We run field trials of geology instruments for planetary science teams, and we build our own field equipment. The teams need a solar powered rover that drives over rocky ground under radio command, carries their instruments and sets them against rock or soil. Cars and quad bikes spoil the test: the instruments must meet the steps, slopes and power of a real mission.

Two operators take it out in an estate car. One person lifts it, by whatever edge is nearest. Sites are dusty and sandy, with some wet ground; we don't drive in rain.

The instruments exist. They fix by four M3 screws at 28 x 67 mm, and take 12 V and a serial line.

Our shop has lathes, mills, a sheet metal room, printers, a bonding bench and an electronics bench. Local suppliers cast, mould, weld, forge, extrude, coat, wind springs and cut gears.

| Need | Target or limit |
|---|---|
| Volume | 2 a year |
| Cost, parts and labour | 30,000 euros each |
| Mass without instruments | 16 kg at most |
| Size, parked on level ground | 1000 x 700 x 450 mm at most |
| Clearance under the body | 190 mm at least |
| Step | climbs 200 mm |
| Slope | climbs and descends 25 degrees |
| After a stop on 20 degrees | rolls at 0.05 m/s at most |
| Speed on the level | 0.4 m/s at least |
| Turning | on the spot |
| Instruments | 1.25 kg, aimed from level ahead to face down on the ground |
| Supply | 12 V, 55 W in hard driving |
| Power from full sun | 25 W at least |
| Driving without sun | 30 minutes at 55 W |

**Design reasoning**

**Getting up a 200 mm step**

I start with the step, because it rules the layout. I take 14 kg of rover and 1.25 kg of instruments, so 150 N on the ground. Wheels of 150 mm fit the size limit, but against a 200 mm step they meet a plain wall. With four of them, the front pair carries 75 N. The rear pair pushes with 75 x 0.7 = 52.5 N, which gives the front pair 52.5 x 0.7 = 37 N of grip. It stays down.

Six wheels with one alone in front change the sum. That wheel carries about 22 N, and the other five can push with 128 x 0.7 = 90 N, which gives 63 N of grip. A rocker-bogie with three wheels a side would climb too, but it wants a differential across the body and usually four steered corners. One wheel in front, one behind and two on each side need only two steering drives. The cost aim settles it.

The front wheel hangs on a sprung four-bar fork. With links of 168 and 147.5 mm, it rises 234 mm above level and drops 155 mm below. The rear wheel's leg is rigid on the body.

Each side pair needs a bogie. A plain rocker pivoted 228 mm above the ground would shift load whenever the wheels pull: 10 N at each wheel moves 2 x 10 x 228 / 254 = 18 N from one to the other, out of about 27 N. A lower pivot would foul the rocks. So I use a parallelogram: two links, 36 mm apart, keep both legs upright, and near level the pull shifts no load. It swings 40 degrees each way on to rubber-sleeved posts.

The fork's springs pull two ways. A soft spring shares the load evenly and lets the rear wheel climb; a stiff one holds the nose up. Each of two rods therefore carries two coils in series. The upper one, 2.07 N/mm, works alone at and below level, with about 30 N at level. The lower one, 5.75 N/mm, is caged at (67 - 49) x 5.75 = 104 N and takes over once the soft coil is shut.

**Wheels that hold their own motors**

On 25 degrees the rover needs 150 x sin 25 x 0.075 / 6 = 0.79 N m at each wheel. A 22 mm gear motor of 128:1 gives 0.9 N m lasting and 2 N m at its current limit, 2.5 at the rear. Its 382 degrees a second make 0.5 m/s.

Hung on the motor's shaft, a wheel with a 225 N knock 29.5 mm out would put about 310 MPa into 6 mm of steel, and more trouble into the gearhead. Instead two sealed 6805 bearings sit on an aluminium sleeve round the motor, one each side of the tyre's middle. The shaft passes only torque, through a broached flange of 7075. The tyres are bought model truck tyres, and the same motor also drives the cab.

A worm in each wheel would hold the rover on a slope, but would waste more than half the power. Six brakes cost mass and money. I short the motor windings with relays instead, and accept a creep.

**Steering, and a lead that turns with it**

Both end wheels steer 90 degrees each way about an axis through the wheel's centre. Half the rover on one wheel, 75 N, scrubs with 75 x 0.7 x 0.0125 = 0.66 N m, and the drive is rated at 1.5. A steel worm turns a bought bronze wheel of 50 teeth. The worm rises by 3.8 degrees, so it holds without current. One box serves both ends; the rear one is turned over.

The wheel's lead must follow 180 degrees of turn close to the tyre. A loose loop would catch, so it lies coiled round a drum on the yoke, shut in by the box, a ring and a dish. On the bogies and the fork the leads run mostly inside legs and links, with a bow or a loose turn at each joint.

**A body that needs no tooling**

At two a year, a mould or casting pattern never pays, and a welded tub would pull the pivots out of line. The flat walls are laser-cut 6061 plate of 6.35 mm with tapped edges, screwed to a 2.28 mm belly. The side walls are pocketed for mass. Links are milled from bar, legs are 20 mm square tube, and folded pieces are 5052. Highly loaded pins and shafts are quenched and tempered 420 stainless.

I check the rear leg with 75 N on its wheel, 101 mm behind the lower bolt, and 33 N of reverse drive 250 mm below it: 15.8 N m on a section modulus of 637 mm3, so 25 MPa. 6061-T6 yields near 275.

**Sun above, instruments below**

The cells need a flat deck of 0.29 m2. A plain aluminium plate as stiff as I want would be 3.4 mm thick and weigh 2.7 kg. Two 0.3 mm skins on 4.4 mm of rigid foam weigh about 0.56 kg. There are 24 whole and 8 half silicon cells, 28 in series. They are rated at 2.8 A; I count on 2.2 A in the field, so 14 V x 2.2 A = 31 W. Space cells would give more, but silicon suits the cost.

People will lift the rover by this deck. Six 22 mm discs are bonded into it. The foam round one shears at pi x 22 x 4.4 x 1.3 = 395 N; I estimate 75 N on the worst. Bare skins of 0.3 mm would cut the hands that lift them, so the deck's outer edge needs a soft trim, low enough not to shade the cells and kept out of the bogie legs' way, as their pins rise past the skins with 1.5 mm to spare. Its section, its hold on the edge and its room beside the fork, the legs and the cab have to be worked out. Until then, lifting by the nearest edge is missed for bare hands, and the operators wear cut-resistant gloves.

The instruments ride in a cab in the right half of the body, under the deck. A fixed mast would shade the cells and couldn't reach the ground. Two 111 mm arms swing the cab forward and down, and a second drive tilts it. Stretched out, and with their centre as far forward as the nose's face, the instruments take 1.25 x 9.81 x 0.24 = 2.9 N m and the cab about 1.4, just under the rating of 4.5. Both drives are worms of 30:1 and hold without current.

**Power and stopping**

Ten nickel metal hydride cells give 12 V and 3 Ah. All ten motor bridges at their limits draw 18.6 A, below the 20 A fuse. The logic rail can add up to 2 A, which makes 20.6 A. The fuse bears that for a short time, but the main switch is rated at 20 A too, so the controllers must keep the ten bridges from reaching their limits together; that rule has still to be written. Two like motor boards carry five bridges each. The stop button drops the motor rail, while controllers and radio stay alive.

**Putting it together**

Bulkhead and cheeks go on the belly, then the fork, the rear leg and the cab with its bay wall. The side walls and bogies follow, then boards, battery and switches. The rails and the deck come last. For service, the array plug, six screws from below and a small clamp free the deck. A wheel unit leaves its clamp by one screw, once its cover is off, its lead unplugged and the sealant cut.

**What the limits say**

The model below doesn't yet have the three changes that I ask for, at the deck's edge, at the fork and on the circuit boards. All three hold up its release.

- Volume: met; no piece needs a mould or die of its own.
- Cost: not costed; parts and shop hours have to be added up against the 30,000 euros before release. Two steered wheels, one motor type for wheels and cab, laser-cut plate, model tyres and silicon cells serve it.
- Mass: I aim at 12.7 kg, and take 14 in the sums above. Both are under 16; to be weighed.
- Size: met, about 870 x 606 x 382 mm.
- Clearance: met, about 214 mm under the belly's screw heads with the cab stowed. The steering drives hang lower, close to their wheels.
- Step: the fork's travel covers it. Grip and torque are to be tested; I estimate that 230 mm takes nearly all the motors have.
- Slope: the climb is to be tested. The descent is missed nose first: with a loaded, stowed cab the nose dives beyond about 23 degrees, and beyond 18 with it lowered. Steeper slopes must be taken backward. Stiffer springs would cost the step. So the fork needs a latch, worked by radio, that keeps it from folding on steep descents; its load, and the grip lost while the front wheel can't give, have to be worked out, and it adds mass and a small drive, which needs an eleventh bridge because the motors take all ten.
- After a stop: to be tested. I estimate 0.02 m/s; nothing holds the rover dead still.
- Speed: met by the motor's rating, 0.5 m/s.
- Turning: the steering range allows it; the side wheels' scrub is to be tested.
- Instruments: met for reach; the arm drive's load is close to its rating and is to be tested. With the arms 69 degrees down, the cab's pivot is 131 mm up and its face 133 mm away; level ahead is also in range. The four M3 holes match, and a socket in the cab gives 12 V and a serial line. The controller must bar the poses in which the cab would strike the rover.
- Supply: 12 V is met. Six wheels at 0.9 N m make 36 W, but their motors are rated at 6 x 11 = 66 W, and the electronics come on top. So 55 W is missed with all six at their rating. The controllers must slow the wheels to hold the total at 55 W; the speed that this leaves on a climb has to be worked out, and the draw is to be tested.
- Sun: 31 W at the 2.2 A that I count on; to be tested outdoors.
- Without sun: 36 Wh / 55 W = 39 minutes with a fresh pack; to be tested.
- Dust and wet ground: the wheel and bogie bearings are sealed and the wheel housings drain; to be tested. The body is open, so rain stays excluded. Dust and spray can reach the circuit boards as well, so these need a protective coat, which isn't in the model yet.

design.py (build123d, millimetres) builds the pieces and their assembly, and ends with product, the parts list, where each made piece names the folder of its shop programs. Part 1 of 4:

FILE: design.py
"""The breadboard of a six-wheeled solar rover with a sprung fork, two bogies and a payload cab."""

import math
from collections import namedtuple

from build123d import *


# The body's frame: x forward from the bogie pivots, y left, z up from level ground.

PITCH = 3.3
FORK_POSE = 63  # lower fork link above level
ARM_POSE = -45  # cab arms
CAB_POSE = -33.5

# ---- Stock
PLATE, BELLY_T, SHEET, THIN = 6.35, 2.28, 1.52, 0.91
TUBE, TUBE_WALL = 20, 1.5
BAR_H, BAR_W = 16, 14.5
BREAK = 0.3  # lead-in chamfers
GRIP = 0.006  # a bearing's press fit, N7 in the housing and k5 on the shaft
PITCHES = {2: 0.4, 2.5: 0.45, 3: 0.5, 4: 0.7}
CLEAR = {2: 2.4, 2.5: 2.9, 3: 3.4, 4: 4.5}
WASHER_T, SPRING_PIN_D = 0.5, 3

# ---- Wheel unit, along its axle from the middle of the tyre toward the cap
WHEEL_R, TYRE_W, TREAD_DEPTH, TREAD_PITCHES = 75, 50, 2.5, 30
BEAD_D, BEAD_HALF, LIP_D, LIP_T, WELL_D = 83, 21.5, 87, 2.5, 80
CAP_BASE_D, CAP_FACE_D, CAP_FACE, CAP_PCD = 86, 53, 46, 44
HUB_BACK, HUB_FRONT, HUB_D, HUB_W = -45.3, -28.7, 40, 16.6  # the slit clamp ring
CLAMP_SCREW_X, CLAMP_SEAT, SLIT = 16.2, 4.5, 1
SLEEVE_D, SLEEVE_END, COLLAR_D, COLLAR_END = 25, 33, 36, -15
SLEEVE_BORE = 22.225  # 7/8 inch drill
WHEEL_BEARING = (25, 37, 7)  # 6805-2RS
WHEEL_BEARINGS_AT, MOTOR_FACE = (-11, 22.5), 29.5
RIM_HUB_D, RIM_WAIST_D, RIM_WEB, RIM_WEB_T, RIM_END, FLANGE_T, CAP_WALL = 50, 42, -13, 2.5, 35.5, 2.5, 2
WHEEL_SET_SCREW = 40.3
LEAD_AT, LEAD_GROOVE = -42.4, (4, 4.6)  # the motor's lead rises here, in a groove so wide and deep
LEAD_D, GROMMET_L, SEAL_FROM = 2.8, 2, 12.3  # sealant fills the groove round the lead, from the sleeve's grommet upward
LEG_DRAIN, COVER_DRAIN = 4, 3  # water leaves a bogie leg over its tang, and a sleeve under its cover
COVER_SCREWS, HUB_COVER_SCREWS = [(x, z) for x in (-6, 6) for z in (22, 62)], [(-5, 17.5), (5, 17.5)]

# ---- 22 mm gear motors: pilot, three M2 face holes and a shaft with a flat
MOTOR_D, PILOT_D, PILOT_L, MOTOR_PCD, FLAT_DEPTH = 22, 14, 4.5, 19, 0.5
DRIVE_SHAFT, STEER_SHAFT, POT_SHAFT = 6, 4, 4
SHAFT_L = {DRIVE_SHAFT: 14, STEER_SHAFT: 10.5}  # from the face
CHIP_ROOM, MOUNT_SINK = 10, 4.4  # a blind socket's pilot goes so much deeper than its broach; the countersink of a DIN 965 M2 head
LONG_MOTOR, SHORT_MOTOR = 69, 57
PLUG, PLUG_SEAT = (6, 9, 6.5), 1.5  # a motor's plug, which passes every hole on its lead's way, and how deep it sits
TERMINAL_L = PLUG[2] - PLUG_SEAT

# ---- Bogies
BOGIE_HALF, BOGIE_Y, BOGIE_SWING = 127, 215, 40
LEG_FOOT, LEG_DROP, LINK_GAP = 23, 153, 36  # tube's end and lower pin above the axle; pin to pin
LEG_SLOT, TANG_TOP, TANG_SCREWS = 28, 48, (30, 42)
LOWER_PIVOT = WHEEL_R + LEG_DROP
UPPER_PIVOT = LOWER_PIVOT + LINK_GAP
WHEEL_Y = BOGIE_Y + 37
TANG_PLAY = (TUBE - HUB_W) / 2 - TUBE_WALL  # the screws draw the tang against one wall
PIN_D, BUSH_D, BUSH_L, BUSH_FLANGE = 6, 8, 6, 1
PIN_HEAD, PIN_SHORT, PIN_KEY, PIN_KEY_DEPTH = 1.5, 0.2, 3, 2.5  # a pin ends short, so that its screw clamps the fork, and a hexagon key holds it
LINK_BEARING, LINK_SPACER, LINK_PAD, LINK_PAD_L = (6, 13, 5), 9, 6, 26  # two 686-2RS, set apart by a pad on the inner face
AXLE_FLOAT = 0.4  # an axle's screw bottoms so far beyond the bearings, which slide on it, and loads no ball
KEEPER_R, KEEPER_ANGLE = 9, -25
LINK_LEAD_X, LINK_LEAD_D, BOGIE_GROOVE_DEPTH = 19, 9, 10
BOGIE_GROOVES = [(side * (LINK_LEAD_X - 5), side * (BOGIE_HALF - 9), LINK_LEAD_D + 0.5) for side in (-1, 1)]  # from, to and width
BOGIE_LEG_TOP = LEG_DROP + LINK_GAP + BAR_H / 2
BUFFER_D, BUFFER_L, BUFFER_ALONG, STOP_COLLAR = 8, 15, 45, 7  # a rubber sleeve on a steel post

# ---- Fork: a four-bar linkage whose leg points at the wheel's centre
ROOT_LOWER, ROOT_UPPER = (98, 227), (76, 302)
LOWER_LINK, UPPER_LINK, LEG_PINS, LEG_TO_AXLE = 168, 147.5, 97, 242
FORK_DROOP, FORK_LIFT = -30, 92
FORK_SLOT, FORK_LEG_TOP = LEG_TO_AXLE - 24, LEG_TO_AXLE + LEG_PINS + 9
FORK_LEAD_X, FORK_BUNDLE = 16, 6.4  # the leads enter the lower link from above, so far from its pivot
FORK_GROOVES = [((10, 36, LINK_LEAD_D + 0.5), BOGIE_GROOVE_DEPTH), ((28, 118, 6), 5.5), ((104, LOWER_LINK - 9, 10), 3)]  # from, to and width; depth
FORK_COVER, FORK_COVER_SCREWS = (8, 132), [(x, y) for x in (44, 96) for y in (-5, 5)]
FORK_CLIP = (25, -4.2)  # on the belly, between the root cheeks
LEG_BUSH_T, LEG_LEADS_X, LEG_LEADS_PITCH = 3, -5, 4.5  # three leads lie side by side in the end legs' tubes
STOP_ALONG, APEX_SLOT = 50, 30  # where the lower link meets the stop pin, and the upper link's opening in the leg
LEG_START, LEG_RAKE = 107, 30  # the tube begins so far from the axle, and leans so far from the kingpin
SPRING_UPPER, SPRING_LOWER, SPRING_Y = 93.5, 127, 22.5  # trunnions along their links
TRUNNION_END, TRUNNION_FLAT, FLAT_FROM = 27, 2.2, 10.6  # the springs bear on flats
ROD_D, ROD_TOP, ROD_L, ROD_THREAD, NUT_H = 3, 7, 128, 22, 2.4
SEAT_D, SEAT_T, SEAT_AT, SPIGOT_D, SPIGOT_L = 23, 3.5, 8, 15.4, 4
# On level ground and below it only the soft upper coil of each rod presses, so that the six wheels share the weight evenly and the rear one can climb a step.
# The stiff lower coil is caged, by a clip on the lower seat's stem that catches the spacer. Just above level the soft coil is shut, and the stiff one holds the nose up.
# More preload would be more than the front motor lifts at a step, and a stiffer coil would take the bogies' grip there.
Coil = namedtuple("Coil", "d wire turns free")
MAIN_SPRING, HELPER_SPRING, HELPER_SHUT = Coil(21.5, 2.3, 7, 67), Coil(19.5, 1.8, 8, 38.5), 23.5
CAGED_L, CAGE_SPIGOT, CAGE_FLOOR, CAGE_BORE, STEM_D = 49, 6, 4, 12.7, 8  # the lower coil's greatest length; the hollow in which the stem's clip runs
REAR_AXLE, REAR_LEG_END, REAR_BOLTS = -343, 262, (202, 245)

# ---- Steering, from the wheel's centre up the kingpin
BOX_X, BOX_Y, BOX_H, BOX_Z, BOX_WALL = 29, (-35, 38), 38, 112, 6
BOX_BOTTOM, BOX_TOP = BOX_Z - BOX_H / 2, BOX_Z + BOX_H / 2
LID_SCREWS = [(x, z) for x in (-25, 25) for z in (-15, 15)]
BOX_STUDS = [(-18, 14), (18, 14)]  # steering stops below, the sensor's bracket above
NECK_BAR, NECK_BACK, NECK_SCREW_Z, STRAP_T = 8, 14, 4.5, 6.35
NECK_FLANGE, NECK_REACH, NECK_CORNER = 4, 18, 3
NECK_PLAY, NECK_PIN = 0.3, 6  # the channel is so much wider and shallower than the tube; two pins go so far into the box
YOKE_BOTTOM, YOKE_TOP, ARM_T, ARM_SCREW_X = 80, 92.3, 7, 6
RIB_Z, RIB_H, RIB_T = 86, 8, 2  # the wheel arm's rib lies in a groove of the yoke, and takes the wheel's pull
# The wheel's lead lies coiled like a clock spring round the yoke's drum, shut in by the box above, a ring outside and the yoke's dish below
COIL_ROOM, DRUM_D, DISH_D, DISH_Z, DISH_T = 37.4, 14, 38.6, 89.3, 1.5
YOKE_HUB, YOKE_PIN, YOKE_BLOCK = 26, 83.5, -27.5
CHANNEL_Z, CHANNEL_FROM, CHANNEL_FORK = 86.1, 60, -22  # the lead dives beside the drum at this angle, and runs on under its own coil to the wheel arm
GUARD_D, GUARD_T, GUARD_EAR, INLET_ANGLE, INLET_R, INLET = 43, 3.42, 7.6, 60, 16.6, (14, 22)  # the inlet is a tangent, and grips the lead over this stretch
KINGPIN_D, SHOULDER_D, KINGPIN_HEAD = 8, 10.4, 7
OUTPUT_BEARING, OUTPUT_FLANGE = (8, 16, 5), (18, 1.1)  # F688
POT_SEAT, POT_SIZE, POT_BRACKET_T = 11.5, 14, 1.21

# ---- Worm drives of the steering and the cab, greased
Mesh = namedtuple("Mesh", "module teeth worm_d worm_half face")  # both worms rise by less than 5 degrees, so the drives hold without current
STEER_MESH, CAB_MESH = Mesh(0.8, 50, 12, 9, 8), Mesh(1, 30, 14, 10, 10)
STEER_CENTRES, CAB_CENTRES = ((mesh.worm_d + mesh.module * mesh.teeth) / 2 for mesh in (STEER_MESH, CAB_MESH))
GEAR_HUB, GEAR_HUB_L, GEAR_PIN, BACKLASH = 14, 12, 8.5, 0.16
MOUNT_T, NIP = 3.04, 0.1  # a thrust bearing stands so far proud of its seat, so that the screws clamp it
STEER_THRUST, STEER_FLANGE, STEER_STEADY, CAP_SCREW = (5, 16, 5), (18, 1), (8, 14, 4), 12.5  # F625 under the cap, MR148 at the motor
STEER_MOUNT_SCREWS = [(0, -15.5), (0, 15.5)]
CAB_THRUST, CAB_STEADY, THRUST_AT, STEADY_AT, RETAINER_L = (10, 22, 6), LINK_BEARING, -19.5, 17, 5  # 6900 at the motor, 686 at the far end
CAB_MOUNT_SCREWS = [(x, y) for x in (-9.5, 9.5) for y in (-11, 11)]
GEARBOX_X, GEARBOX_Y, GEARBOX_TOP = (THRUST_AT - CAB_THRUST[2] - RETAINER_L + NIP, 23.5), (-14, 19), 34.7  # it is screwed on by its -y face
ROOM_X, ROOM_Y, ROOM_TOP = 17.5, (-8.6, 13), 31.5
GEARBOX_SCREWS, GEARBOX_LID_SCREWS = [(-24, -9), (12, -10), (12, 28)], [(-24, 12), (20, -10)]
RING_POT_D, RING_POT_H, RING_POT_EAR, RING_POT_COLLAR = 22, 7.5, 14, 5

# ---- Body
BELLY_Z, DECK_Z, RAIL_T = 215.5, 319, 4.76
FLOOR_Z, WALL_TOP = BELLY_Z + BELLY_T, DECK_Z - RAIL_T
BODY_REAR, BODY_FRONT, BODY_Y = -177, 143, 200
WALL_Y = BODY_Y - PLATE / 2
WINDOW_X, WINDOW_TOP = (32, 99), 300
WALL_LEAD, WALL_GROMMET = (0, LOWER_PIVOT + LINK_GAP / 2), 10  # the bogie's leads pass the wall between its pivots, where no link sweeps
WALL_POCKETS, WALL_POCKET_DEPTH, WALL_RIM = [(-160, -62), (-42, -14)], 4, 11  # on the inside
STOP_LAND = 8  # the front pocket ends so far under the rear stop post, whose screw bears on the full plate
REAR_SCREW_X, REAR_SCREWS_Z = BODY_REAR + 5, (227, 257, 287)
BULKHEAD_X = -52
BULKHEAD_FRONT, BULKHEAD_BACK = BULKHEAD_X + PLATE / 2, BULKHEAD_X - PLATE / 2
TAIL_X, TAIL_END = -252, -266
ROOT_Y, TAIL_Y = 11.7, TUBE / 2 + PLATE / 2
ROOT_FRONT, ROOT_TAB = 135, (53, 66)
WALL_SCREWS_Z, ROOT_SCREWS_Z, TAIL_SCREWS_Z = (236, 301), (228, 250), (282, 308)
SIDE_FEET, BAY_FEET, ROOT_FEET, TAIL_FEET = (-150, -70, 22, 134), (-30, 50, 138), (-20, 60, 120), (-235, -165, -100)
TAIL_END_SCREWS_Z = (236, 291, 309)  # on the left, the upper two carry the stop button's bracket
BULKHEAD_FEET = (-135, 60, 140)
BLOCK_T, ARM_POST_T, ARM_POST_TOP, POST_SCREWS = 7.94, 9.53, 308, [(138.5, 250), (138.5, 296)]
CORNER_W, CORNER_T, CORNER_HOLES = 30, 3.04, 7

# ---- Cab
ARM_PIVOT, ARM_L, ARM_W, ARM_END, ARM_SLOT = (119, 235), 111, 22, 12, 12
ARM_CLAMP, GEARBOX_BOTTOM = 8, FLOOR_Z - ARM_PIVOT[1]  # the belly closes the arm's gearbox
ARM_STOWED, ARM_RAISED = -194, -20
TILT_RANGE = (-28.5, -ARM_STOWED)  # the cab against its arms
OVERRUN, STOP_D, STOP_SLEEVE = 2, 7, 3  # M4 screws with sleeves stop the inner arm so many degrees past its ranges
CAB_Y, ARM_SPREAD, BAY_Y = -137.7, 41.5, -88.3
OUTER_ARM_Y, INNER_ARM_Y = CAB_Y - ARM_SPREAD, CAB_Y + ARM_SPREAD
CAB_REAR, CAB_FRONT, CAB_W, CAB_H = -27, 114, 71, 84  # from the pivot
CAB_SIDE_T, CAB_FLANGE, CAB_ROD_D = 3.04, 6, 6
CAB_L = CAB_FRONT - CAB_REAR - BELLY_T
CAB_INSIDE = CAB_W / 2 - THIN - CAB_SIDE_T
CAB_RODS = [(y * (CAB_INSIDE - CAB_ROD_D / 2 - 0.2), z * (CAB_H / 2 - THIN - CAB_ROD_D / 2 - 0.2)) for y in (-1, 1) for z in (-1, 1)]
NOSE_BASE, NOSE_TIP, NOSE_FLAT, FACIA_W = 5, 18, 15, 46
NOSE_ROOMS = [(29, 8), (NOSE_FLAT + 2, NOSE_TIP - 5)]  # half their height, and their depth
PORT_D, SIDE_PORT_D, SIDE_PORT_AT = 18, 12, 14  # the instruments look through these
FACIA_SCREWS = [(y, z) for y in (-18, 18) for z in (-9, 9)]
INSTRUMENT_SCREWS, PAYLOAD_SOCKET = [(y, z) for y in (-14, 14) for z in (-33.5, 33.5)], (76, -16)  # M3 in the back of the nose, and a socket on the inner side
CAB_LEAD, CAB_GROMMET, ARM_WEB = 9, 22, 8  # the cab's leads enter so far from the shaft, through a lined hole behind the arm
# At the body these leads leave the outer arm sideways, wind round its pin, and keep their slack in a room of the arm post
LEAD_ROOM_W, LEAD_ROOM_DEPTH, LEAD_EXIT, LEAD_EXIT_Z = 30, 8, 9, 299.5
ARM_PIN_D, ARM_PIN_SHOULDER, DISC_D, DISC_T, DISC_SLOT = 11, 8.7, 33, 1, (8.5, 15, 11)  # a disc on the arm shuts that room; its slot's from, to and width
CAB_BUNDLE, WALL_CLIPS_X, WALL_CLIP_Z = 4.8, (46, 88), 306
ARM_TIES, TIE_W, TIE_T = (38, 84), 2.5, 0.8  # along the outer arm

# ---- Deck
CELL, CELL_PITCH, CELL_T, BUSBAR, RIBBON_W, RIBBON_T = 100, 101, 0.4, 25, 1.8, 0.25
SKIN_T, CORE_T, BED_T = 0.3, 4.4, 0.8  # the cells lie on a foam bed, which insulates them and takes up the skin's expansion
DECK_TOP = DECK_Z + 2 * SKIN_T + CORE_T
CELL_Z, HALF_CELL = DECK_TOP + BED_T, CELL / 2 - 0.5
RIBBON_END, TAB_L = 2, 45  # a ribbon ends so far from its cell's edge
DIODE, DIODES_AT = (4, 8, 1.6), [(0.47, 0.92), (-2.47, 1.87)]  # on each side, in pitches
OVER_CELLS = CELL_Z + CELL_T + RIBBON_T + 0.9  # where the leads lie
LEG_SLOT_W = 41
RAIL_X, RAIL_Y, RAIL_NOSE, RAIL_TAB = (-225, 243), (181.5, 201.5), (160, 178, 166), 30  # a rail lies on each side wall; it widens between two x to a y, for its ranger
RAIL_SCREWS = (-168, BULKHEAD_X, -7, 12, 110, 136)
# Six discs are bonded between the skins, and each takes a screw from below. One pulls out at 390 N, and bears 75 N when the rover is lifted by its deck
DECK_INSERTS, INSERT_D, INSERT_BOSS, INSERT_BOSS_L = [(-215, 191.5), (0, 232), (205, 186)], 22, 6, 2.3
RIBBON_CLIP, RIBBON_BUNDLE, RANGER_SCREWS = (184, 180), 7.9, (-20, -11)
CLAMP_Z, CLAMP_SCREW = DECK_TOP + 4, 59.5
SONAR_AT, SONAR_TILT, SONAR_SPLAY, SONAR_DROP = (245.5, 177), 8, 15, 23
RANGER, RANGER_PLUG, RANGER_PLUG_Y = (20, 43), (10, 2.6, 7), 19.4

# ---- Electrics
BOARD_T, STANDOFF = 1.6, 10
BOARD_Z = FLOOR_Z + STANDOFF
MOTOR_BOARD, MOTOR_BOARDS_AT = (96, 130), [(-110, -100), (-110, 100)]
POWER_BOARD, POWER_BOARD_AT = (90, 100), (3, 74)
CHANNELS = [(41, y) for y in (-44, -22, 0, 22, 44)]  # motor sockets
SOCKETS = {"supply": (0, -57), "angle": (-41, -42), "ranger": (-41, -20), "bus": (-41, 2), "radio": (-41, 24), "cab": (-20, 57), "payload": (0, 57)}
TERMINALS = {"battery": (37, 30), "switch": (37, 6), "charger": (5, 42), "stop": (38, -30), "left": (-38, 14), "right": (-38, -6), "lamps": (-22, 42)}
CHARGER, CHARGER_AT = (56, 36, 16), (0, 154)
SUB_C_D, BATTERY_L, BATTERY_AT = 23, 89, (100, 116)
BATTERY_H = SUB_C_D * (1 + math.cos(math.radians(30)))
PAD_T, STRAP_H = 3, BATTERY_H + 2  # the strap squeezes its foam pad by a third
STRAP_FOOT = BATTERY_L / 2 + 11
CLIP_W, CLIP_T, CLIP_TAB = 6.4, 0.9, 3.2  # P-clips: width, thickness, and from the screw to the loop
RADIO_AT = 95  # along the left tail wall
STOP_AT, STOP_BUSH, STOP_BRACKET_T = (-352, 300), 16, 3.04  # the button stands out behind the deck

# ---- Switch panel, under the deck at the left of the fork's notch
PANEL_X, PANEL_END, PANEL_Z, PANEL_H, PANEL_POST = (106, 187), 104, 305, 24, 30
PANEL_Y, PANEL_SCREWS = ROOT_Y + PLATE / 2 + PANEL_POST, (112, 128)
SWITCH_Y, SWITCH_BUSH, LAMP_D, LAMPS = 84, 12, 5, [(55, -5.5), (55, 5.5), (65, 0)]  # battery on, drives armed, sun on the deck
ARRAY_PLUG, ARRAY_PLUG_X = (20, 10, 5.2), 156

X, Y, Z = Vector(1, 0, 0), Vector(0, 1, 0), Vector(0, 0, 1)
UP = (Align.CENTER, Align.CENTER, Align.MIN)
DOWN = (Align.CENTER, Align.CENTER, Align.MAX)


def polar(r, angle, about=(0, 0)):
    return about[0] + r * math.cos(math.radians(angle)), about[1] + r * math.sin(math.radians(angle))


def heading(a, b):
    return math.degrees(math.atan2(b[1] - a[1], b[0] - a[0]))


def fork_angles(lower):
    """The upper link's angle, and the leg's from the axle upward, for an angle of the lower link."""
    knee = polar(LOWER_LINK, lower, ROOT_LOWER)
    span = math.dist(ROOT_UPPER, knee)
    upper = heading(ROOT_UPPER, knee) + math.degrees(math.acos((UPPER_LINK**2 + span**2 - LEG_PINS**2) / (2 * UPPER_LINK * span)))
    return upper, heading(knee, polar(UPPER_LINK, upper, ROOT_UPPER))


def trunnions(lower):
    return polar(SPRING_UPPER, fork_angles(lower)[0], ROOT_UPPER), polar(SPRING_LOWER, lower, ROOT_LOWER)


def on_leg(z):
    """The x at which a steering unit's leg passes the height z."""
    return -z * math.tan(math.radians(LEG_RAKE))


def corners(size, inset=4.5):
    return [(x * (size[0] / 2 - inset), y * (size[1] / 2 - inset)) for x in (-1, 1) for y in (-1, 1)]


def arm_stop(angle, side, along):
    """The middle of a stop that meets the edge of an arm which points at the angle; side 1 is counter-clockwise."""
    return polar((ARM_W + STOP_D) / 2, angle + side * (OVERRUN + 90), polar(along, angle + side * OVERRUN))


def spring_room(lower):
    """The length that both coils of a rod share."""
    return math.dist(*trunnions(lower)) - SEAT_AT - TRUNNION_FLAT - 3 * SEAT_T


def clip_loop(d):
    """The middle of a P-clip's loop for a bundle of d: how far beside its screw, and how far over its seat."""
    return CLIP_TAB + CLIP_T + d / 2, CLIP_T + d / 2


SPRING_L = round(spring_room(FORK_POSE) - HELPER_SHUT, 2)
STEM_CLIP = SEAT_T + CAGED_L - CAGE_SPIGOT + CAGE_FLOOR  # from the lower trunnion's flat
ARM_STOPS = [arm_stop(ARM_STOWED, -1, 30), arm_stop(ARM_RAISED, 1, 16)]  # from the arms' pivot
TILT_STOPS = [arm_stop(180 - TILT_RANGE[0], 1, 26), arm_stop(180 - TILT_RANGE[1], -1, 45)]  # from the cab's pivot
ARM_GEAR_Y, TILT_GEAR_Y = BAY_Y + PLATE / 2 - GEARBOX_Y[0], CAB_Y + CAB_INSIDE + GEARBOX_Y[0]
STOP_PIN = polar((BAR_H + PIN_D) / 2, FORK_LIFT + 90, polar(STOP_ALONG, FORK_LIFT, ROOT_LOWER))  # ends the fork's lift
KNEE_ANGLE = math.radians(FORK_DROOP + 180 - fork_angles(FORK_DROOP)[1])
KNEE_SLOT = round((BAR_H + TUBE * math.cos(KNEE_ANGLE)) / 2 / math.sin(KNEE_ANGLE) + 0.05, 2)  # the end of this opening in the leg ends the droop
BUFFER = polar((BAR_H + BUFFER_D) / 2, BOGIE_SWING + 90, polar(BUFFER_ALONG, BOGIE_SWING, (0, UPPER_PIVOT)))
NECK_BARS = (BOX_BOTTOM + NECK_BAR / 2, BOX_TOP - NECK_BAR / 2)
REAR_BOLTS_AT = [polar(s, 90 - LEG_RAKE, (REAR_AXLE, WHEEL_R)) for s in REAR_BOLTS]
MOTOR_HOLES = [polar(MOTOR_PCD / 2, a) for a in (90, 210, 330)]
CAP_HOLES = [polar(CAP_PCD / 2, a) for a in (45, 135, 225, 315)]
KEEPERS = [polar(KEEPER_R, KEEPER_ANGLE + a) for a in (0, 180)]
POT_FOOT = math.hypot(*BOX_STUDS[0])
BELLY_SCREWS = [
    *[(x, side * WALL_Y) for x in SIDE_FEET for side in (-1, 1)],
    *[(x, side * ROOT_Y) for x in ROOT_FEET for side in (-1, 1)],
    *[(x, side * TAIL_Y) for x in TAIL_FEET for side in (-1, 1)],
    *[(x, BAY_Y) for x in BAY_FEET],
    *[(BULKHEAD_X, y) for y in BULKHEAD_FEET],
]
GEARBOX_FEET = [(ARM_PIVOT[0] + x, ARM_GEAR_Y + y) for x, y in GEARBOX_LID_SCREWS]
BOARD_POSTS = [(x + u, y + v) for size, (x, y) in [*[(MOTOR_BOARD, at) for at in MOTOR_BOARDS_AT], (POWER_BOARD, POWER_BOARD_AT)] for u, v in corners(size)]
CHARGER_SCREWS = [(CHARGER_AT[0] + side * (CHARGER[0] / 2 + 5), CHARGER_AT[1]) for side in (-1, 1)]
BATTERY_STOPS = [(BATTERY_AT[0] + side * (1.5 * SUB_C_D + 3.3), BATTERY_AT[1]) for side in (-1, 1)]
STRAP_SCREWS = [(BATTERY_AT[0], BATTERY_AT[1] + side * STRAP_FOOT) for side in (-1, 1)]

# ---- Folded sheet: the line through the middle of the sheet in x and z, its thickness, inside radius and width in y
Fold = namedtuple("Fold", "line t radius width")
POT_BRACKET = Fold([(-8, POT_SEAT + POT_BRACKET_T / 2), (12, POT_SEAT + POT_BRACKET_T / 2), (12, POT_BRACKET_T / 2), (POT_FOOT + 5, POT_BRACKET_T / 2)], POT_BRACKET_T, 1.5, POT_SIZE)
CAB_COVER = Fold([(side * (CAB_W - THIN) / 2, z) for side, z in ((-1, -CAB_FLANGE), (-1, -THIN / 2), (1, -THIN / 2), (1, -CAB_FLANGE))], THIN, 1, CAB_L)
NOSE_SLOPE = math.degrees(math.atan((NOSE_TIP - NOSE_BASE) / (CAB_H / 2 - NOSE_FLAT)))
SIDE_PORTS = [(polar(side * SIDE_PORT_AT, -side * NOSE_SLOPE, (side * NOSE_FLAT, 0)), polar(1, 90 - side * NOSE_SLOPE)) for side in (-1, 1)]  # place and outward way
FACIA_CREASE = NOSE_FLAT + THIN / 2 * math.tan(math.radians(NOSE_SLOPE / 2))
FACIA = Fold([polar(29, 180 + NOSE_SLOPE, (-FACIA_CREASE, THIN / 2)), (-FACIA_CREASE, THIN / 2), (FACIA_CREASE, THIN / 2), polar(29, -NOSE_SLOPE, (FACIA_CREASE, THIN / 2))], THIN, 1, FACIA_W)
TAIL_FLANGE_Y, TAIL_OUTSIDE = BODY_Y - PLATE - SHEET / 2, TAIL_Y + PLATE / 2 + SHEET
TAIL_WALL = Fold([(REAR_SCREW_X + 7, TAIL_FLANGE_Y), (BODY_REAR - 5, TAIL_FLANGE_Y), (TAIL_X, TAIL_OUTSIDE - SHEET / 2), (TAIL_END, TAIL_OUTSIDE - SHEET / 2)], SHEET, 2, WALL_TOP - FLOOR_Z)
TAIL_SCREW_X, TAIL_HEADING = TAIL_END + 5, heading(*TAIL_WALL.line[1:3])
BATTERY_STRAP = Fold([(side * x, z) for side in (-1, 1) for x, z in [(STRAP_FOOT + 5, THIN / 2), (BATTERY_L / 2 + 0.9, THIN / 2), (BATTERY_L / 2 + 0.9, STRAP_H + THIN / 2)][::-side]], THIN, 1, 36)
STOP_BRACKET = Fold([(x, y + STOP_BRACKET_T / 2) for x, y in ((TAIL_SCREW_X + 7, TAIL_OUTSIDE), (STOP_AT[0] + STOP_BRACKET_T / 2, TAIL_OUTSIDE), (STOP_AT[0] + STOP_BRACKET_T / 2, -17))], STOP_BRACKET_T, 4, 32)
SWITCH_PANEL = Fold([(PANEL_X[0], PANEL_Y + SHEET / 2), (PANEL_X[1] - SHEET / 2, PANEL_Y + SHEET / 2), (PANEL_X[1] - SHEET / 2, PANEL_END)], SHEET, 2, PANEL_H)
SONAR_BRACKET = Fold([(-26, -SHEET / 2), (0, -SHEET / 2), polar(SONAR_DROP + 12, -90 - SONAR_TILT, (0, -SHEET / 2))], SHEET, 2, 34)


# ---- Features that many pieces share

Bore = namedtuple("Bore", "kind d depth at along through mouth before")
BORES = []  # every hole as it is drawn, for the programs
POINT = 0.3  # a drill's point, in diameters


def holes(piece, kind, d, depth, along, places, through=False, mouth=0.0):
    """Holes that start at places. kind: drilled, tapped, reamed, flat (a counterbore) or bored (a seat of H7). mouth: the chamfer's or countersink's diameter."""
    r = d / 2
    mouth = mouth or (d + 2 * BREAK if kind in ("reamed", "bored") else 0)
    wall = [(mouth / 2, 0), (r, mouth / 2 - r)] if mouth else [(r, 0)]
    if through or kind in ("flat", "bored"):
        end = [(r, depth), (0, depth)]
    elif kind == "drilled":
        end = [(r, depth), (0, depth + POINT * d)]
    else:
        core, more = (d - PITCHES[d], 3 * PITCHES[d]) if kind == "tapped" else (d - 0.2, 1)
        end = [(r, depth), (core / 2, depth), (core / 2, depth + more), (0, depth + more + POINT * core)]
    cutter = Solid.revolve(Face(Wire.make_polygon([(x, 0, z) for x, z in [(0, 0), *wall, *end]])), 360, Axis.Z)
    BORES.extend(Bore(kind, d, depth, Vector(at), Vector(along), through, mouth, piece.part) for at in places)
    with Locations(*[Plane(at, z_dir=along) for at in places]):
        add(cutter, mode=Mode.SUBTRACT)


def half_section(*points):
    """The outline of a turned piece, as (diameter, z), or (diameter, z, chamfer) at a broken corner."""
    with BuildSketch(Plane.XZ) as outline:
        Polygon(*[(p[0] / 2, p[1]) for p in points], align=None)
        for d, z, size in (p for p in points if len(p) == 3):
            chamfer(outline.vertices().sort_by_distance((d / 2, z, 0))[0], size)
    return outline.sketch


def outline(plane, *points):
    """A flat outline, as (x, y), or (x, y, radius) at a rounded corner."""
    with BuildSketch(plane) as flat:
        Polygon(*[p[:2] for p in points], align=None)
        for x, y, radius in (p for p in points if len(p) == 3):
            fillet(flat.vertices().sort_by_distance((x, y, 0))[0], radius)
    return flat.sketch


def window(plane, x0, x1, y0, y1, radius=8):
    return outline(plane, (x0, y0, radius), (x1, y0, radius), (x1, y1, radius), (x0, y1, radius))


def folded_section(fold):
    """The section of a folded sheet, with its inside and outside radii."""
    turns = [heading(a, b) for a, b in zip(fold.line, fold.line[1:])]
    sides = []
    for side in (1, -1):
        edge = []
        for point, a, b in zip(fold.line, [turns[0], *turns], [*turns, turns[-1]]):
            bend = (b - a + 180) % 360 - 180
            corner = polar(side * fold.t / 2 / math.cos(math.radians(bend / 2)), a + bend / 2 + 90, point)
            edge.append((*corner, fold.radius + fold.t * (side * bend < 0)) if bend else corner)
        sides += edge[::side]
    return outline(Plane.XZ, *sides)


def across(y):
    """The x-z plane at y; it looks toward -y."""
    return Plane.XZ.offset(-y)


def flatted(plane, d):
    """A round with a flat toward +x."""
    with BuildSketch(plane) as section:
        Circle(d / 2)
        with Locations((d / 2 - FLAT_DEPTH, 0)):
            Rectangle(d, d, align=(Align.MIN, Align.CENTER), mode=Mode.SUBTRACT)
    return section.sketch


def shaft_socket(piece, d, z, depth, through=False):
    """A broached hole for a motor's flatted shaft, from z upward, with room for the chips beyond it."""
    holes(piece, "drilled", d - 2 * FLAT_DEPTH, depth + CHIP_ROOM * (not through), Z, [(0, 0, z)], through, d + 2 * BREAK)
    extrude(flatted(Plane.XY.offset(z), d + 0.02), depth, mode=Mode.SUBTRACT)


def key_socket(piece, z, way):
    """A hexagon socket in a pin's end at z."""
    holes(piece, "drilled", PIN_KEY, PIN_KEY_DEPTH + 1, way, [(0, 0, z)], mouth=PIN_KEY + 0.6)
    with BuildSketch(Plane.XY.offset(z)) as hexagon:
        RegularPolygon(PIN_KEY / 2 + 0.02, 6, major_radius=False)
    extrude(hexagon.sketch, PIN_KEY_DEPTH, dir=way, mode=Mode.SUBTRACT)


# ---- Wheel units


def make_tyre():
    half, base = TYRE_W / 2, WHEEL_R - TREAD_DEPTH

    def crown(radius, edge, *side):
        """A crown that is round about the wheel's centre, out to the angle edge, and the side that follows it."""
        with BuildSketch(Plane.XZ) as section:
            with BuildLine():
                CenterArc((0, 0), radius, -edge, 2 * edge)
                Polyline(polar(radius, edge), *side, *[(r, -z) for r, z in reversed(side)], polar(radius, -edge))
            make_face()
        return section.sketch

    with BuildPart() as blocks:  # one pitch of the tread: five staggered blocks
        with BuildSketch(Plane.YZ.offset(62)):
            Polygon((-6.6, -1), (-3, -4), (6.6, -3), (6.6, 1), (3, 4), (-6.6, 3), align=None)
            for side in (-1, 1):
                Polygon(*[(side * u, side * v) for u, v in ((1.3, 6), (5, 5.4), (13.2, 4.8), (13.2, 11), (9, 12.6), (1.3, 11.4))], align=None)
                Polygon(*[(side * u, side * v) for u, v in ((-5.6, 15.4), (0, 14.2), (5.6, 15.2), (5.6, half), (-5.6, half))], align=None)
        extrude(amount=14, dir=X)
        revolve(crown(WHEEL_R, 14, (70.3, half - 3), (66, half - 1.4), (60, half - 1.4)).rotate(Axis.Z, 180), Axis.Z, mode=Mode.INTERSECT)
    with BuildPart() as tyre:
        revolve(crown(base, 14, (65, half - 1.2), (LIP_D / 2 + 2, half - 1.5), (LIP_D / 2 + 0.5, BEAD_HALF), (BEAD_D / 2, BEAD_HALF)), Axis.Z)
        for side in (-1, 1):  # the bulge of the side walls
            with BuildSketch(Plane.XZ) as wall:
                with BuildLine():
                    ThreePointArc((LIP_D / 2 + 2, side * (half - 1.5)), (55, side * (half + 0.5)), (65, side * (half - 1.2)))
                    Line((65, side * (half - 1.2)), (LIP_D / 2 + 2, side * (half - 1.5)))
                make_face()
            revolve(axis=Axis.Z)
        with PolarLocations(0, TREAD_PITCHES):
            add(blocks.part, clean=False)
    return tyre.part


def rim_ring():
    """The room between the bed and the hub, which keeps a rib for each of the cap's screws"""
    with BuildSketch() as hub:
        Circle(RIM_WAIST_D / 2)
        with Locations(*CAP_HOLES):
            Circle(2.9)
        fillet(hub.vertices().filter_by(lambda v: abs(math.hypot(v.X, v.Y) - RIM_WAIST_D / 2) < 0.01 and min(abs(v.X), abs(v.Y)) > 1), 6)
    with BuildSketch(Plane.XY.offset(RIM_WEB + RIM_WEB_T)) as ring:
        Circle(WELL_D / 2)
        add(hub.sketch, mode=Mode.SUBTRACT)
    return ring.sketch


def make_rim():
    back, seat = -BEAD_HALF - LIP_T, WHEEL_BEARING[1] - GRIP
    with BuildPart() as rim:
        revolve(half_section(
            (WELL_D, RIM_WEB), (WELL_D, back, BREAK), (LIP_D, back, BREAK), (LIP_D, -BEAD_HALF), (BEAD_D, -BEAD_HALF), (BEAD_D, BEAD_HALF, BREAK),
            (RIM_HUB_D, BEAD_HALF), (RIM_HUB_D, RIM_END),
            (seat, RIM_END, 0.5), (seat, WHEEL_BEARINGS_AT[0]), (seat - 3, WHEEL_BEARINGS_AT[0]), (seat - 3, RIM_WEB)), Axis.Z)
        holes(rim, "tapped", 2.5, 7, -Z, [(x, y, RIM_END) for x, y in CAP_HOLES])
        extrude(rim_ring(), RIM_END - RIM_WEB, mode=Mode.SUBTRACT)
    return rim.part


def make_hub_cap():
    base, land = BEAD_HALF + 0.2, RIM_END + FLANGE_T
    with BuildPart() as cap:
        revolve(half_section(
            (0, CAP_FACE), (CAP_FACE_D, CAP_FACE), (CAP_BASE_D, base + 3.5), (CAP_BASE_D, base), (CAP_BASE_D - 4, base),
            (RIM_HUB_D + 9, land), (CAP_PCD - 8, land), (CAP_PCD - 8, CAP_FACE - CAP_WALL), (0, CAP_FACE - CAP_WALL)), Axis.Z)
        holes(cap, "drilled", CLEAR[2.5], CAP_FACE - land, -Z, [(x, y, CAP_FACE) for x, y in CAP_HOLES], through=True, mouth=5.6)
    return cap.part


def make_drive_flange():
    spigot, face, boss, tip = WHEEL_BEARING[1] - 0.05, RIM_END + FLANGE_T, 20, MOTOR_FACE + SHAFT_L[DRIVE_SHAFT]
    ring = WHEEL_BEARINGS_AT[1] + WHEEL_BEARING[2] + 0.3
    with BuildPart() as flange:
        revolve(half_section(
            (0, RIM_END), (spigot - 3, RIM_END), (spigot - 3, ring), (spigot, ring, BREAK), (spigot, RIM_END), (RIM_HUB_D, RIM_END),
            (RIM_HUB_D, face, BREAK), (boss, face), (boss, tip, BREAK), (0, tip)), Axis.Z)
        shaft_socket(flange, DRIVE_SHAFT, RIM_END, tip - RIM_END, through=True)
        holes(flange, "drilled", CLEAR[2.5], FLANGE_T, -Z, [(x, y, face) for x, y in CAP_HOLES], through=True)
        holes(flange, "tapped", 4, boss / 2 - 1.7, -X, [(boss / 2, 0, WHEEL_SET_SCREW)], through=True)
    return flange.part


def lead_slot():
    """Open at the sleeve's end, so that the lead and its plug come out sideways."""
    with BuildSketch(across(-SLEEVE_D / 2)) as slot:
        with Locations((0, LEAD_AT - 4)):
            SlotCenterToCenter(8, LEAD_GROOVE[0], rotation=90)
    return slot.sketch


def make_motor_sleeve():
    journal, clip = SLEEVE_D, WHEEL_BEARINGS_AT[1] + WHEEL_BEARING[2]
    with BuildPart() as sleeve:
        revolve(half_section(
            (SLEEVE_BORE, HUB_BACK), (SLEEVE_D - 0.03, HUB_BACK, BREAK), (SLEEVE_D - 0.03, HUB_FRONT), (COLLAR_D, HUB_FRONT, BREAK), (COLLAR_D, COLLAR_END, BREAK),
            (28, COLLAR_END), (28, WHEEL_BEARINGS_AT[0]), (journal, WHEEL_BEARINGS_AT[0]),
            (journal, clip + 0.1), (23.9, clip + 0.1), (23.9, clip + 1.4), (journal, clip + 1.4),  # groove for DIN 471 25
            (journal, SLEEVE_END, 0.5), (PILOT_D + 0.03, SLEEVE_END), (PILOT_D + 0.03, MOTOR_FACE), (SLEEVE_BORE, MOTOR_FACE)), Axis.Z)
        holes(sleeve, "drilled", 2.2, SLEEVE_END - MOTOR_FACE, -Z, [(x, y, SLEEVE_END) for x, y in MOTOR_HOLES], through=True)
        extrude(lead_slot(), 3, dir=Y, mode=Mode.SUBTRACT)
    return sleeve.part


def spacer(outside, inside, length):
    with BuildPart() as ring:
        revolve(half_section((inside, 0), (outside, 0, BREAK), (outside, length, BREAK), (inside, length)), Axis.Z)
    return ring.part


def make_wheel_spacer():
    return spacer(WHEEL_BEARING[1] - 0.1, WHEEL_BEARING[1] - 3, WHEEL_BEARINGS_AT[1] - WHEEL_BEARINGS_AT[0] - WHEEL_BEARING[2])


def make_dust_shield():
    with BuildPart() as shield:
        with BuildSketch():
            Circle(WELL_D / 2 - 0.7)
            Circle(14.15, mode=Mode.SUBTRACT)
        extrude(amount=THIN)
    return shield.part


def keyhole(plane, d, width, top, radius):
    """A disc with a straight tongue."""
    with BuildSketch(plane) as shape:
        Circle(d / 2)
        Rectangle(width, top, align=(Align.CENTER, Align.MIN))
        fillet(shape.vertices().filter_by(lambda v: abs(abs(v.X) - width / 2) < 0.01 and v.Y < top - 1), radius)
    return shape.sketch


def ring_groove(top):
    half = LEAD_GROOVE[0] / 2
    return outline(across(HUB_BACK), (-half, 0), (half, 0), (half, top), (-half, top))


def clamp_seat():
    with BuildSketch(Plane.XY.offset(-CLAMP_SEAT)) as seat:
        with Locations((CLAMP_SCREW_X + 4, (HUB_BACK + HUB_FRONT) / 2)):
            SlotCenterToCenter(8, 6.2)
    return seat.sketch


def arm_step(margin, beside_rib):
    """Where the wheel arm is thinner than its ring: down to the top of its rib."""
    with BuildSketch(across(HUB_BACK + ARM_T + RIB_T * (not beside_rib))) as step:
        Rectangle(HUB_D + 2 * margin, YOKE_TOP + margin, align=(Align.CENTER, Align.MIN))
        Circle(HUB_D / 2 + 0.3, mode=Mode.SUBTRACT)
        if beside_rib:
            with Locations((0, RIB_Z)):
                Rectangle(HUB_D + 2 * margin, RIB_H - 0.05, mode=Mode.SUBTRACT)
    return step.sketch


def slit_ring(piece, groove_top):
    """What the hub clamp and the wheel arm share: the lead's groove, the sleeve's seat, the slit and its screw."""
    middle = (HUB_BACK + HUB_FRONT) / 2
    extrude(ring_groove(groove_top), LEAD_GROOVE[1], dir=Y, mode=Mode.SUBTRACT)
    holes(piece, "bored", SLEEVE_D, HUB_W, -Y, [(0, HUB_FRONT, 0)], through=True)
    extrude(clamp_seat(), HUB_D / 2, dir=-Z, mode=Mode.SUBTRACT)
    holes(piece, "drilled", CLEAR[3], CLAMP_SEAT - SLIT / 2, Z, [(CLAMP_SCREW_X, middle, -CLAMP_SEAT)])
    holes(piece, "tapped", 3, 13.5, Z, [(CLAMP_SCREW_X, middle, SLIT / 2)], through=True)
    with Locations((HUB_D / 2, middle, 0)):
        Box(HUB_D / 2, HUB_W, SLIT, mode=Mode.SUBTRACT)


def make_hub_clamp():
    with BuildPart() as clamp:
        extrude(keyhole(across(HUB_BACK), HUB_D, HUB_W, TANG_TOP, 4), HUB_W, dir=Y)
        chamfer(clamp.edges().filter_by(Axis.Y).group_by(Axis.Z)[-1], 1)
        slit_ring(clamp, TANG_TOP)
        holes(clamp, "tapped", 3, HUB_W, -X, [(HUB_W / 2, HUB_BACK + HUB_W / 2, z) for z in TANG_SCREWS], through=True)
        holes(clamp, "tapped", 2, 5.5, Y, [(x, HUB_BACK, z) for x, z in HUB_COVER_SCREWS])
    return clamp.part


def arm_notch():
    """The lead comes through the arm's top to its plug"""
    with BuildSketch(across(HUB_BACK + LEAD_GROOVE[1])) as notch:
        with Locations((0, CHANNEL_Z + LEAD_D / 2 + 4)):
            SlotCenterToCenter(8, LEAD_GROOVE[0], rotation=90)
    return notch.sketch


def make_wheel_arm():
    with BuildPart() as arm:
        extrude(keyhole(across(HUB_BACK), HUB_D, TUBE, YOKE_TOP, 4), HUB_W, dir=Y)
        for beside_rib in (False, True):
            extrude(arm_step(1, beside_rib), HUB_W, dir=Y, mode=Mode.SUBTRACT)
        extrude(arm_notch(), ARM_T, dir=Y, mode=Mode.SUBTRACT)
        slit_ring(arm, YOKE_TOP)
        holes(arm, "tapped", 2, ARM_T, Y, [(x, HUB_BACK, z) for x, z in COVER_SCREWS], through=True)
        holes(arm, "flat", 6, 3.1, Y, [(x, HUB_BACK, RIB_Z) for x in (-ARM_SCREW_X, ARM_SCREW_X)])
        holes(arm, "drilled", CLEAR[3], ARM_T + RIB_T, Y, [(x, HUB_BACK, RIB_Z) for x in (-ARM_SCREW_X, ARM_SCREW_X)], through=True)
    return arm.part


def lead_cover(width, top, screws):
    with BuildPart() as cover:
        with BuildSketch():
            add(keyhole(Plane.XY, SLEEVE_D - 2, width, top, 2))
            with Locations((0, 1 - SLEEVE_D / 2)):
                Circle(COVER_DRAIN / 2, mode=Mode.SUBTRACT)
        extrude(amount=SHEET)
        holes(cover, "drilled", CLEAR[2], SHEET, -Z, [(x, z, SHEET) for x, z in screws], through=True)
    return cover.part


def make_hub_cover():
    return lead_cover(HUB_W - 1, LEG_FOOT - 0.3, HUB_COVER_SCREWS)


def make_arm_cover():
    return lead_cover(TUBE - 1.5, YOKE_BOTTOM - 0.5, COVER_SCREWS)


# ---- Bogies, fork and rear leg


def link_bar(start, end):
    with BuildSketch(Plane.XZ) as bar:
        with Locations(((start + end) / 2, 0)):
            SlotCenterToCenter(end - start, BAR_H)
    return bar.sketch


def lead_groove(start, end, wide):
    with BuildSketch(Plane.XY.offset(-BAR_H / 2)) as groove:
        with Locations(((start + end) / 2, 0)):
            RectangleRounded(abs(end - start), wide, 2.5)
    return groove.sketch


def bush_seats(piece, *xs):
    holes(piece, "reamed", BUSH_D, BAR_W, Y, [(x, -BAR_W / 2, 0) for x in xs], through=True)


def link_pad():
    with BuildSketch(across(BAR_W / 2)) as pad:
        SlotOverall(LINK_PAD_L, BAR_H)
    return pad.sketch


def make_bogie_link():
    with BuildPart() as link:
        extrude(link_bar(-BOGIE_HALF, BOGIE_HALF), BAR_W / 2, both=True)
        extrude(link_pad(), LINK_PAD, dir=Y)
        for groove in BOGIE_GROOVES:
            extrude(lead_groove(*groove), BOGIE_GROOVE_DEPTH, mode=Mode.SUBTRACT)
        bush_seats(link, -BOGIE_HALF, BOGIE_HALF)
        holes(link, "drilled", LINK_BEARING[1] - 2, BAR_W + LINK_PAD, Y, [(0, -BAR_W / 2, 0)], through=True)
        holes(link, "bored", LINK_BEARING[1] - GRIP, 2 * LINK_BEARING[2] + LINK_SPACER, Y, [(0, -BAR_W / 2, 0)])
        holes(link, "tapped", 3, 7, Y, [(x, -BAR_W / 2, z) for x, z in KEEPERS])
        holes(link, "drilled", LINK_LEAD_D, BAR_H - BOGIE_GROOVE_DEPTH, Z, [(x, 0, BOGIE_GROOVE_DEPTH - BAR_H / 2) for x in (-LINK_LEAD_X, LINK_LEAD_X)], through=True)
    return link.part


def make_lower_fork_link():
    with BuildPart() as link:
        extrude(link_bar(0, LOWER_LINK), BAR_W / 2, both=True)
        for groove, depth in FORK_GROOVES:
            extrude(lead_groove(*groove), depth, mode=Mode.SUBTRACT)
        bush_seats(link, 0, SPRING_LOWER, LOWER_LINK)
        holes(link, "drilled", LINK_LEAD_D, BAR_H - BOGIE_GROOVE_DEPTH, Z, [(FORK_LEAD_X, 0, BOGIE_GROOVE_DEPTH - BAR_H / 2)], through=True)
        holes(link, "tapped", 2, 6, Z, [(x, y, -BAR_H / 2) for x, y in FORK_COVER_SCREWS])
    return link.part


def make_link_cover():
    with BuildPart() as cover:
        extrude(window(Plane.XY, *FORK_COVER, -BAR_W / 2, BAR_W / 2, 1), THIN)
        holes(cover, "drilled", CLEAR[2], THIN, Z, [(x, y, 0) for x, y in FORK_COVER_SCREWS], through=True)
    return cover.part


def make_upper_fork_link():
    with BuildPart() as link:
        extrude(link_bar(0, UPPER_LINK), BAR_W / 2, both=True)
        bush_seats(link, 0, SPRING_UPPER, UPPER_LINK)
    return link.part

def square_tube(start):
    with BuildSketch(Plane.XY.offset(start)) as section:
        Rectangle(TUBE, TUBE)
        Rectangle(TUBE - 2 * TUBE_WALL, TUBE - 2 * TUBE_WALL, mode=Mode.SUBTRACT)
    return section.sketch


def link_slot(start, end):
    """The opening in a leg's +x wall through which the links come in."""
    half = TUBE / 2 - TUBE_WALL
    return outline(Plane.YZ.offset(half), (-half, start, 3.5), (half, start, 3.5), (half, end), (-half, end))


def knee_slot():
    half = TUBE / 2 - TUBE_WALL
    return window(Plane.YZ.offset(half), -half, half, FORK_SLOT, LEG_TO_AXLE + KNEE_SLOT, 2)


def make_bogie_leg():
    with BuildPart() as leg:
        extrude(square_tube(LEG_FOOT), BOGIE_LEG_TOP - LEG_FOOT)
        extrude(link_slot(LEG_DROP - LEG_SLOT, BOGIE_LEG_TOP), TUBE_WALL, dir=X, mode=Mode.SUBTRACT)
        holes(leg, "reamed", PIN_D, TUBE, Y, [(0, -TUBE / 2, z) for z in (LEG_DROP, LEG_DROP + LINK_GAP)], through=True)
        holes(leg, "drilled", CLEAR[3], TUBE_WALL, X, [(-TUBE / 2, 0, z) for z in TANG_SCREWS], through=True)
        holes(leg, "drilled", LEG_DRAIN, TUBE_WALL, -X, [(TUBE / 2, 0, TANG_TOP + 1)], through=True)
    return leg.part


def neck_bolts(piece):
    holes(piece, "drilled", CLEAR[3], TUBE, Y, [(0, -TUBE / 2, math.hypot(on_leg(z), z)) for z in NECK_BARS], through=True)


def make_fork_leg():
    with BuildPart() as leg:
        extrude(square_tube(LEG_START), FORK_LEG_TOP - LEG_START)
        extrude(knee_slot(), TUBE_WALL, dir=X, mode=Mode.SUBTRACT)
        extrude(link_slot(LEG_TO_AXLE + LEG_PINS - APEX_SLOT, FORK_LEG_TOP), TUBE_WALL, dir=X, mode=Mode.SUBTRACT)
        holes(leg, "reamed", PIN_D, TUBE, Y, [(0, -TUBE / 2, z) for z in (LEG_TO_AXLE, LEG_TO_AXLE + LEG_PINS)], through=True)
        neck_bolts(leg)
    return leg.part


def make_rear_leg():
    with BuildPart() as leg:
        extrude(square_tube(LEG_START), REAR_LEG_END - LEG_START)
        holes(leg, "drilled", CLEAR[4], TUBE, Y, [(0, -TUBE / 2, z) for z in REAR_BOLTS], through=True)
        neck_bolts(leg)
    return leg.part


def make_leg_bush():
    """Grips the three leads in an end leg's mouth; water passes its corners"""
    with BuildPart() as bush:
        with BuildSketch() as section:
            Rectangle(TUBE - 2 * TUBE_WALL, TUBE - 2 * TUBE_WALL)
            chamfer(section.vertices(), 2)
            with Locations((LEG_LEADS_X, 0)):
                SlotCenterToCenter(2 * LEG_LEADS_PITCH, LEAD_D, rotation=90, mode=Mode.SUBTRACT)
        extrude(amount=LEG_BUSH_T)
    return bush.part


def headed_pin(span):
    """A pivot pin for a fork so wide, with a thin head below z = 0, tapped for its end screw."""
    length = span - PIN_SHORT
    with BuildPart() as pin:
        revolve(half_section((0, -PIN_HEAD), (9, -PIN_HEAD, BREAK), (9, 0), (PIN_D - 0.02, 0), (PIN_D - 0.02, length, BREAK), (0, length)), Axis.Z)
        holes(pin, "tapped", 4, 8, -Z, [(0, 0, length)])
        key_socket(pin, -PIN_HEAD, Z)
    return pin.part


def make_pivot_pin():
    return headed_pin(TUBE)


def make_root_pin():
    return headed_pin(2 * ROOT_Y + PLATE)


ARM_PIN_L = round(BODY_Y - PLATE + OUTER_ARM_Y + PLATE / 2, 1)


def make_arm_pin():
    """It stands on the right wall, is the drum of the cab's leads in the arm post, and ends flush with the outer arm"""
    with BuildPart() as pin:
        revolve(half_section((0, 0), (ARM_PIN_D, 0, BREAK), (ARM_PIN_D, ARM_PIN_SHOULDER, BREAK), (PIN_D - 0.02, ARM_PIN_SHOULDER), (PIN_D - 0.02, ARM_PIN_L, BREAK), (0, ARM_PIN_L)), Axis.Z)
        holes(pin, "tapped", 4, 7, Z, [(0, 0, 0)])
        key_socket(pin, ARM_PIN_L, -Z)
    return pin.part


AXLE_COLLAR = BOGIE_Y + BAR_W / 2 - BODY_Y - 2 * LINK_BEARING[2] - LINK_SPACER
AXLE_END, AXLE_SHANK = BOGIE_Y + BAR_W / 2 - BODY_Y + AXLE_FLOAT, PLATE + BLOCK_T - 0.3


def make_bogie_axle():
    with BuildPart() as axle:
        revolve(half_section(
            (0, -AXLE_SHANK), (PIN_D - 0.02, -AXLE_SHANK, BREAK), (PIN_D - 0.02, 0), (10, 0), (10, 1.3, BREAK), (8, 1.3), (8, AXLE_COLLAR),
            (PIN_D - 0.01, AXLE_COLLAR), (PIN_D - 0.01, AXLE_END, BREAK), (0, AXLE_END)), Axis.Z)
        holes(axle, "tapped", 4, 7, -Z, [(0, 0, AXLE_END)])
        holes(axle, "tapped", 4, 7, Z, [(0, 0, -AXLE_SHANK)])
    return axle.part


def make_stop_post():
    end, shank = STOP_COLLAR + BUFFER_L, PIN_D - 0.05
    with BuildPart() as post:
        revolve(half_section((0, 0), (10, 0, BREAK), (10, STOP_COLLAR, BREAK), (shank, STOP_COLLAR), (shank, end, BREAK), (0, end)), Axis.Z)
        holes(post, "tapped", 4, 6.5, Z, [(0, 0, 0)])
    return post.part


def make_link_spacer():
    return spacer(LINK_BEARING[1] - 0.1, LINK_BEARING[1] - 2.5, LINK_SPACER)


def trunnion_flat(side):
    start, end = side * FLAT_FROM, side * (TRUNNION_END + 4)
    return outline(Plane.YZ.offset(TRUNNION_FLAT), (-7, start), (7, start), (7, end), (-7, end))


def make_trunnion():
    end, clip = TRUNNION_END, BAR_W / 2 + BUSH_FLANGE + 0.1
    side = [(PIN_D - 0.02, clip), (5, clip), (5, clip + 0.8), (PIN_D - 0.02, clip + 0.8), (PIN_D - 0.02, end, BREAK), (0, end)]  # groove for DIN 6799 5
    with BuildPart() as trunnion:
        revolve(half_section(*side, *[(p[0], -p[1], *p[2:]) for p in reversed(side)]), Axis.Z)
        holes(trunnion, "drilled", ROD_D + 0.1, PIN_D, -X, [(PIN_D / 2, 0, z) for z in (-SPRING_Y, SPRING_Y)], through=True)
        for side in (-1, 1):
            extrude(trunnion_flat(side), 1, dir=X, mode=Mode.SUBTRACT)
    return trunnion.part


def make_spring_rod():
    with BuildPart() as rod:
        revolve(half_section((0, 0), (ROD_D, 0, BREAK), (ROD_D, ROD_L, BREAK), (0, ROD_L)), Axis.Z)  # M3 from z = 0
    return rod.part


def spring_disc(spigot, back=((0, 0),), tip=()):
    """A disc with a spigot so long on its face, and the outlines of its back and of what stands on the spigot."""
    top = SEAT_T + spigot
    revolve(half_section(*back, (SEAT_D, 0, 0.5), (SEAT_D, SEAT_T, BREAK), (SPIGOT_D, SEAT_T), (SPIGOT_D, top, BREAK), *(tip or [(0, top)])), Axis.Z)


def make_spring_seat():
    """Its hollow spigot lies in the soft coil, and meets the spacer's before that coil is solid."""
    spigot = HELPER_SHUT - SPIGOT_L
    with BuildPart() as seat:
        spring_disc(spigot)
        holes(seat, "flat", CAGE_BORE, spigot, -Z, [(0, 0, SEAT_T + spigot)])
        holes(seat, "drilled", ROD_D + 0.3, SEAT_T, Z, [(0, 0, 0)], through=True)
    return seat.part


def make_spring_spacer():
    with BuildPart() as disc:
        spring_disc(SPIGOT_L, back=[(0, -CAGE_SPIGOT), (SPIGOT_D, -CAGE_SPIGOT, 0.8), (SPIGOT_D, 0)])
        holes(disc, "flat", CAGE_BORE, SPIGOT_L + SEAT_T + CAGE_SPIGOT - CAGE_FLOOR, -Z, [(0, 0, SEAT_T + SPIGOT_L)])
        holes(disc, "drilled", STEM_D + 0.2, CAGE_FLOOR, Z, [(0, 0, -CAGE_SPIGOT)], through=True)
    return disc.part


def make_spring_stem():
    """The lower seat. Its stem slides on the rod and through the spacer, and cages the stiff coil"""
    low, high, tip = STEM_CLIP - 0.1, STEM_CLIP + 0.7, STEM_CLIP + 2.3  # groove for DIN 6799 6
    with BuildPart() as stem:
        spring_disc(SPIGOT_L, tip=[(STEM_D, SEAT_T + SPIGOT_L), (STEM_D, low), (6, low), (6, high), (STEM_D, high), (STEM_D, tip, BREAK), (0, tip)])
        for z, way in ((0, Z), (tip, -Z)):
            holes(stem, "drilled", ROD_D + 0.3, tip / 2, way, [(0, 0, z)], through=True)
    return stem.part


def coil_spring(coil, length):
    with BuildPart() as spring:
        with BuildSketch():
            Circle(coil.d / 2)
            Circle(coil.d / 2 - coil.wire, mode=Mode.SUBTRACT)
        extrude(amount=length)
    return spring.part


def make_fork_spring():
    return coil_spring(MAIN_SPRING, SPRING_L)


def make_helper_spring():
    return coil_spring(HELPER_SPRING, HELPER_SHUT)


# ---- Worm drives


def output_seats(piece, axis, low, high):
    """The seats of the output shaft's two flanged bearings, bored in line between two faces along the axis."""
    holes(piece, "bored", OUTPUT_BEARING[1] - GRIP, high - low, axis, [axis * low], through=True)
    for at, way in ((low, axis), (high, -axis)):
        holes(piece, "flat", OUTPUT_FLANGE[0] + 0.4, OUTPUT_FLANGE[1], way, [axis * at])
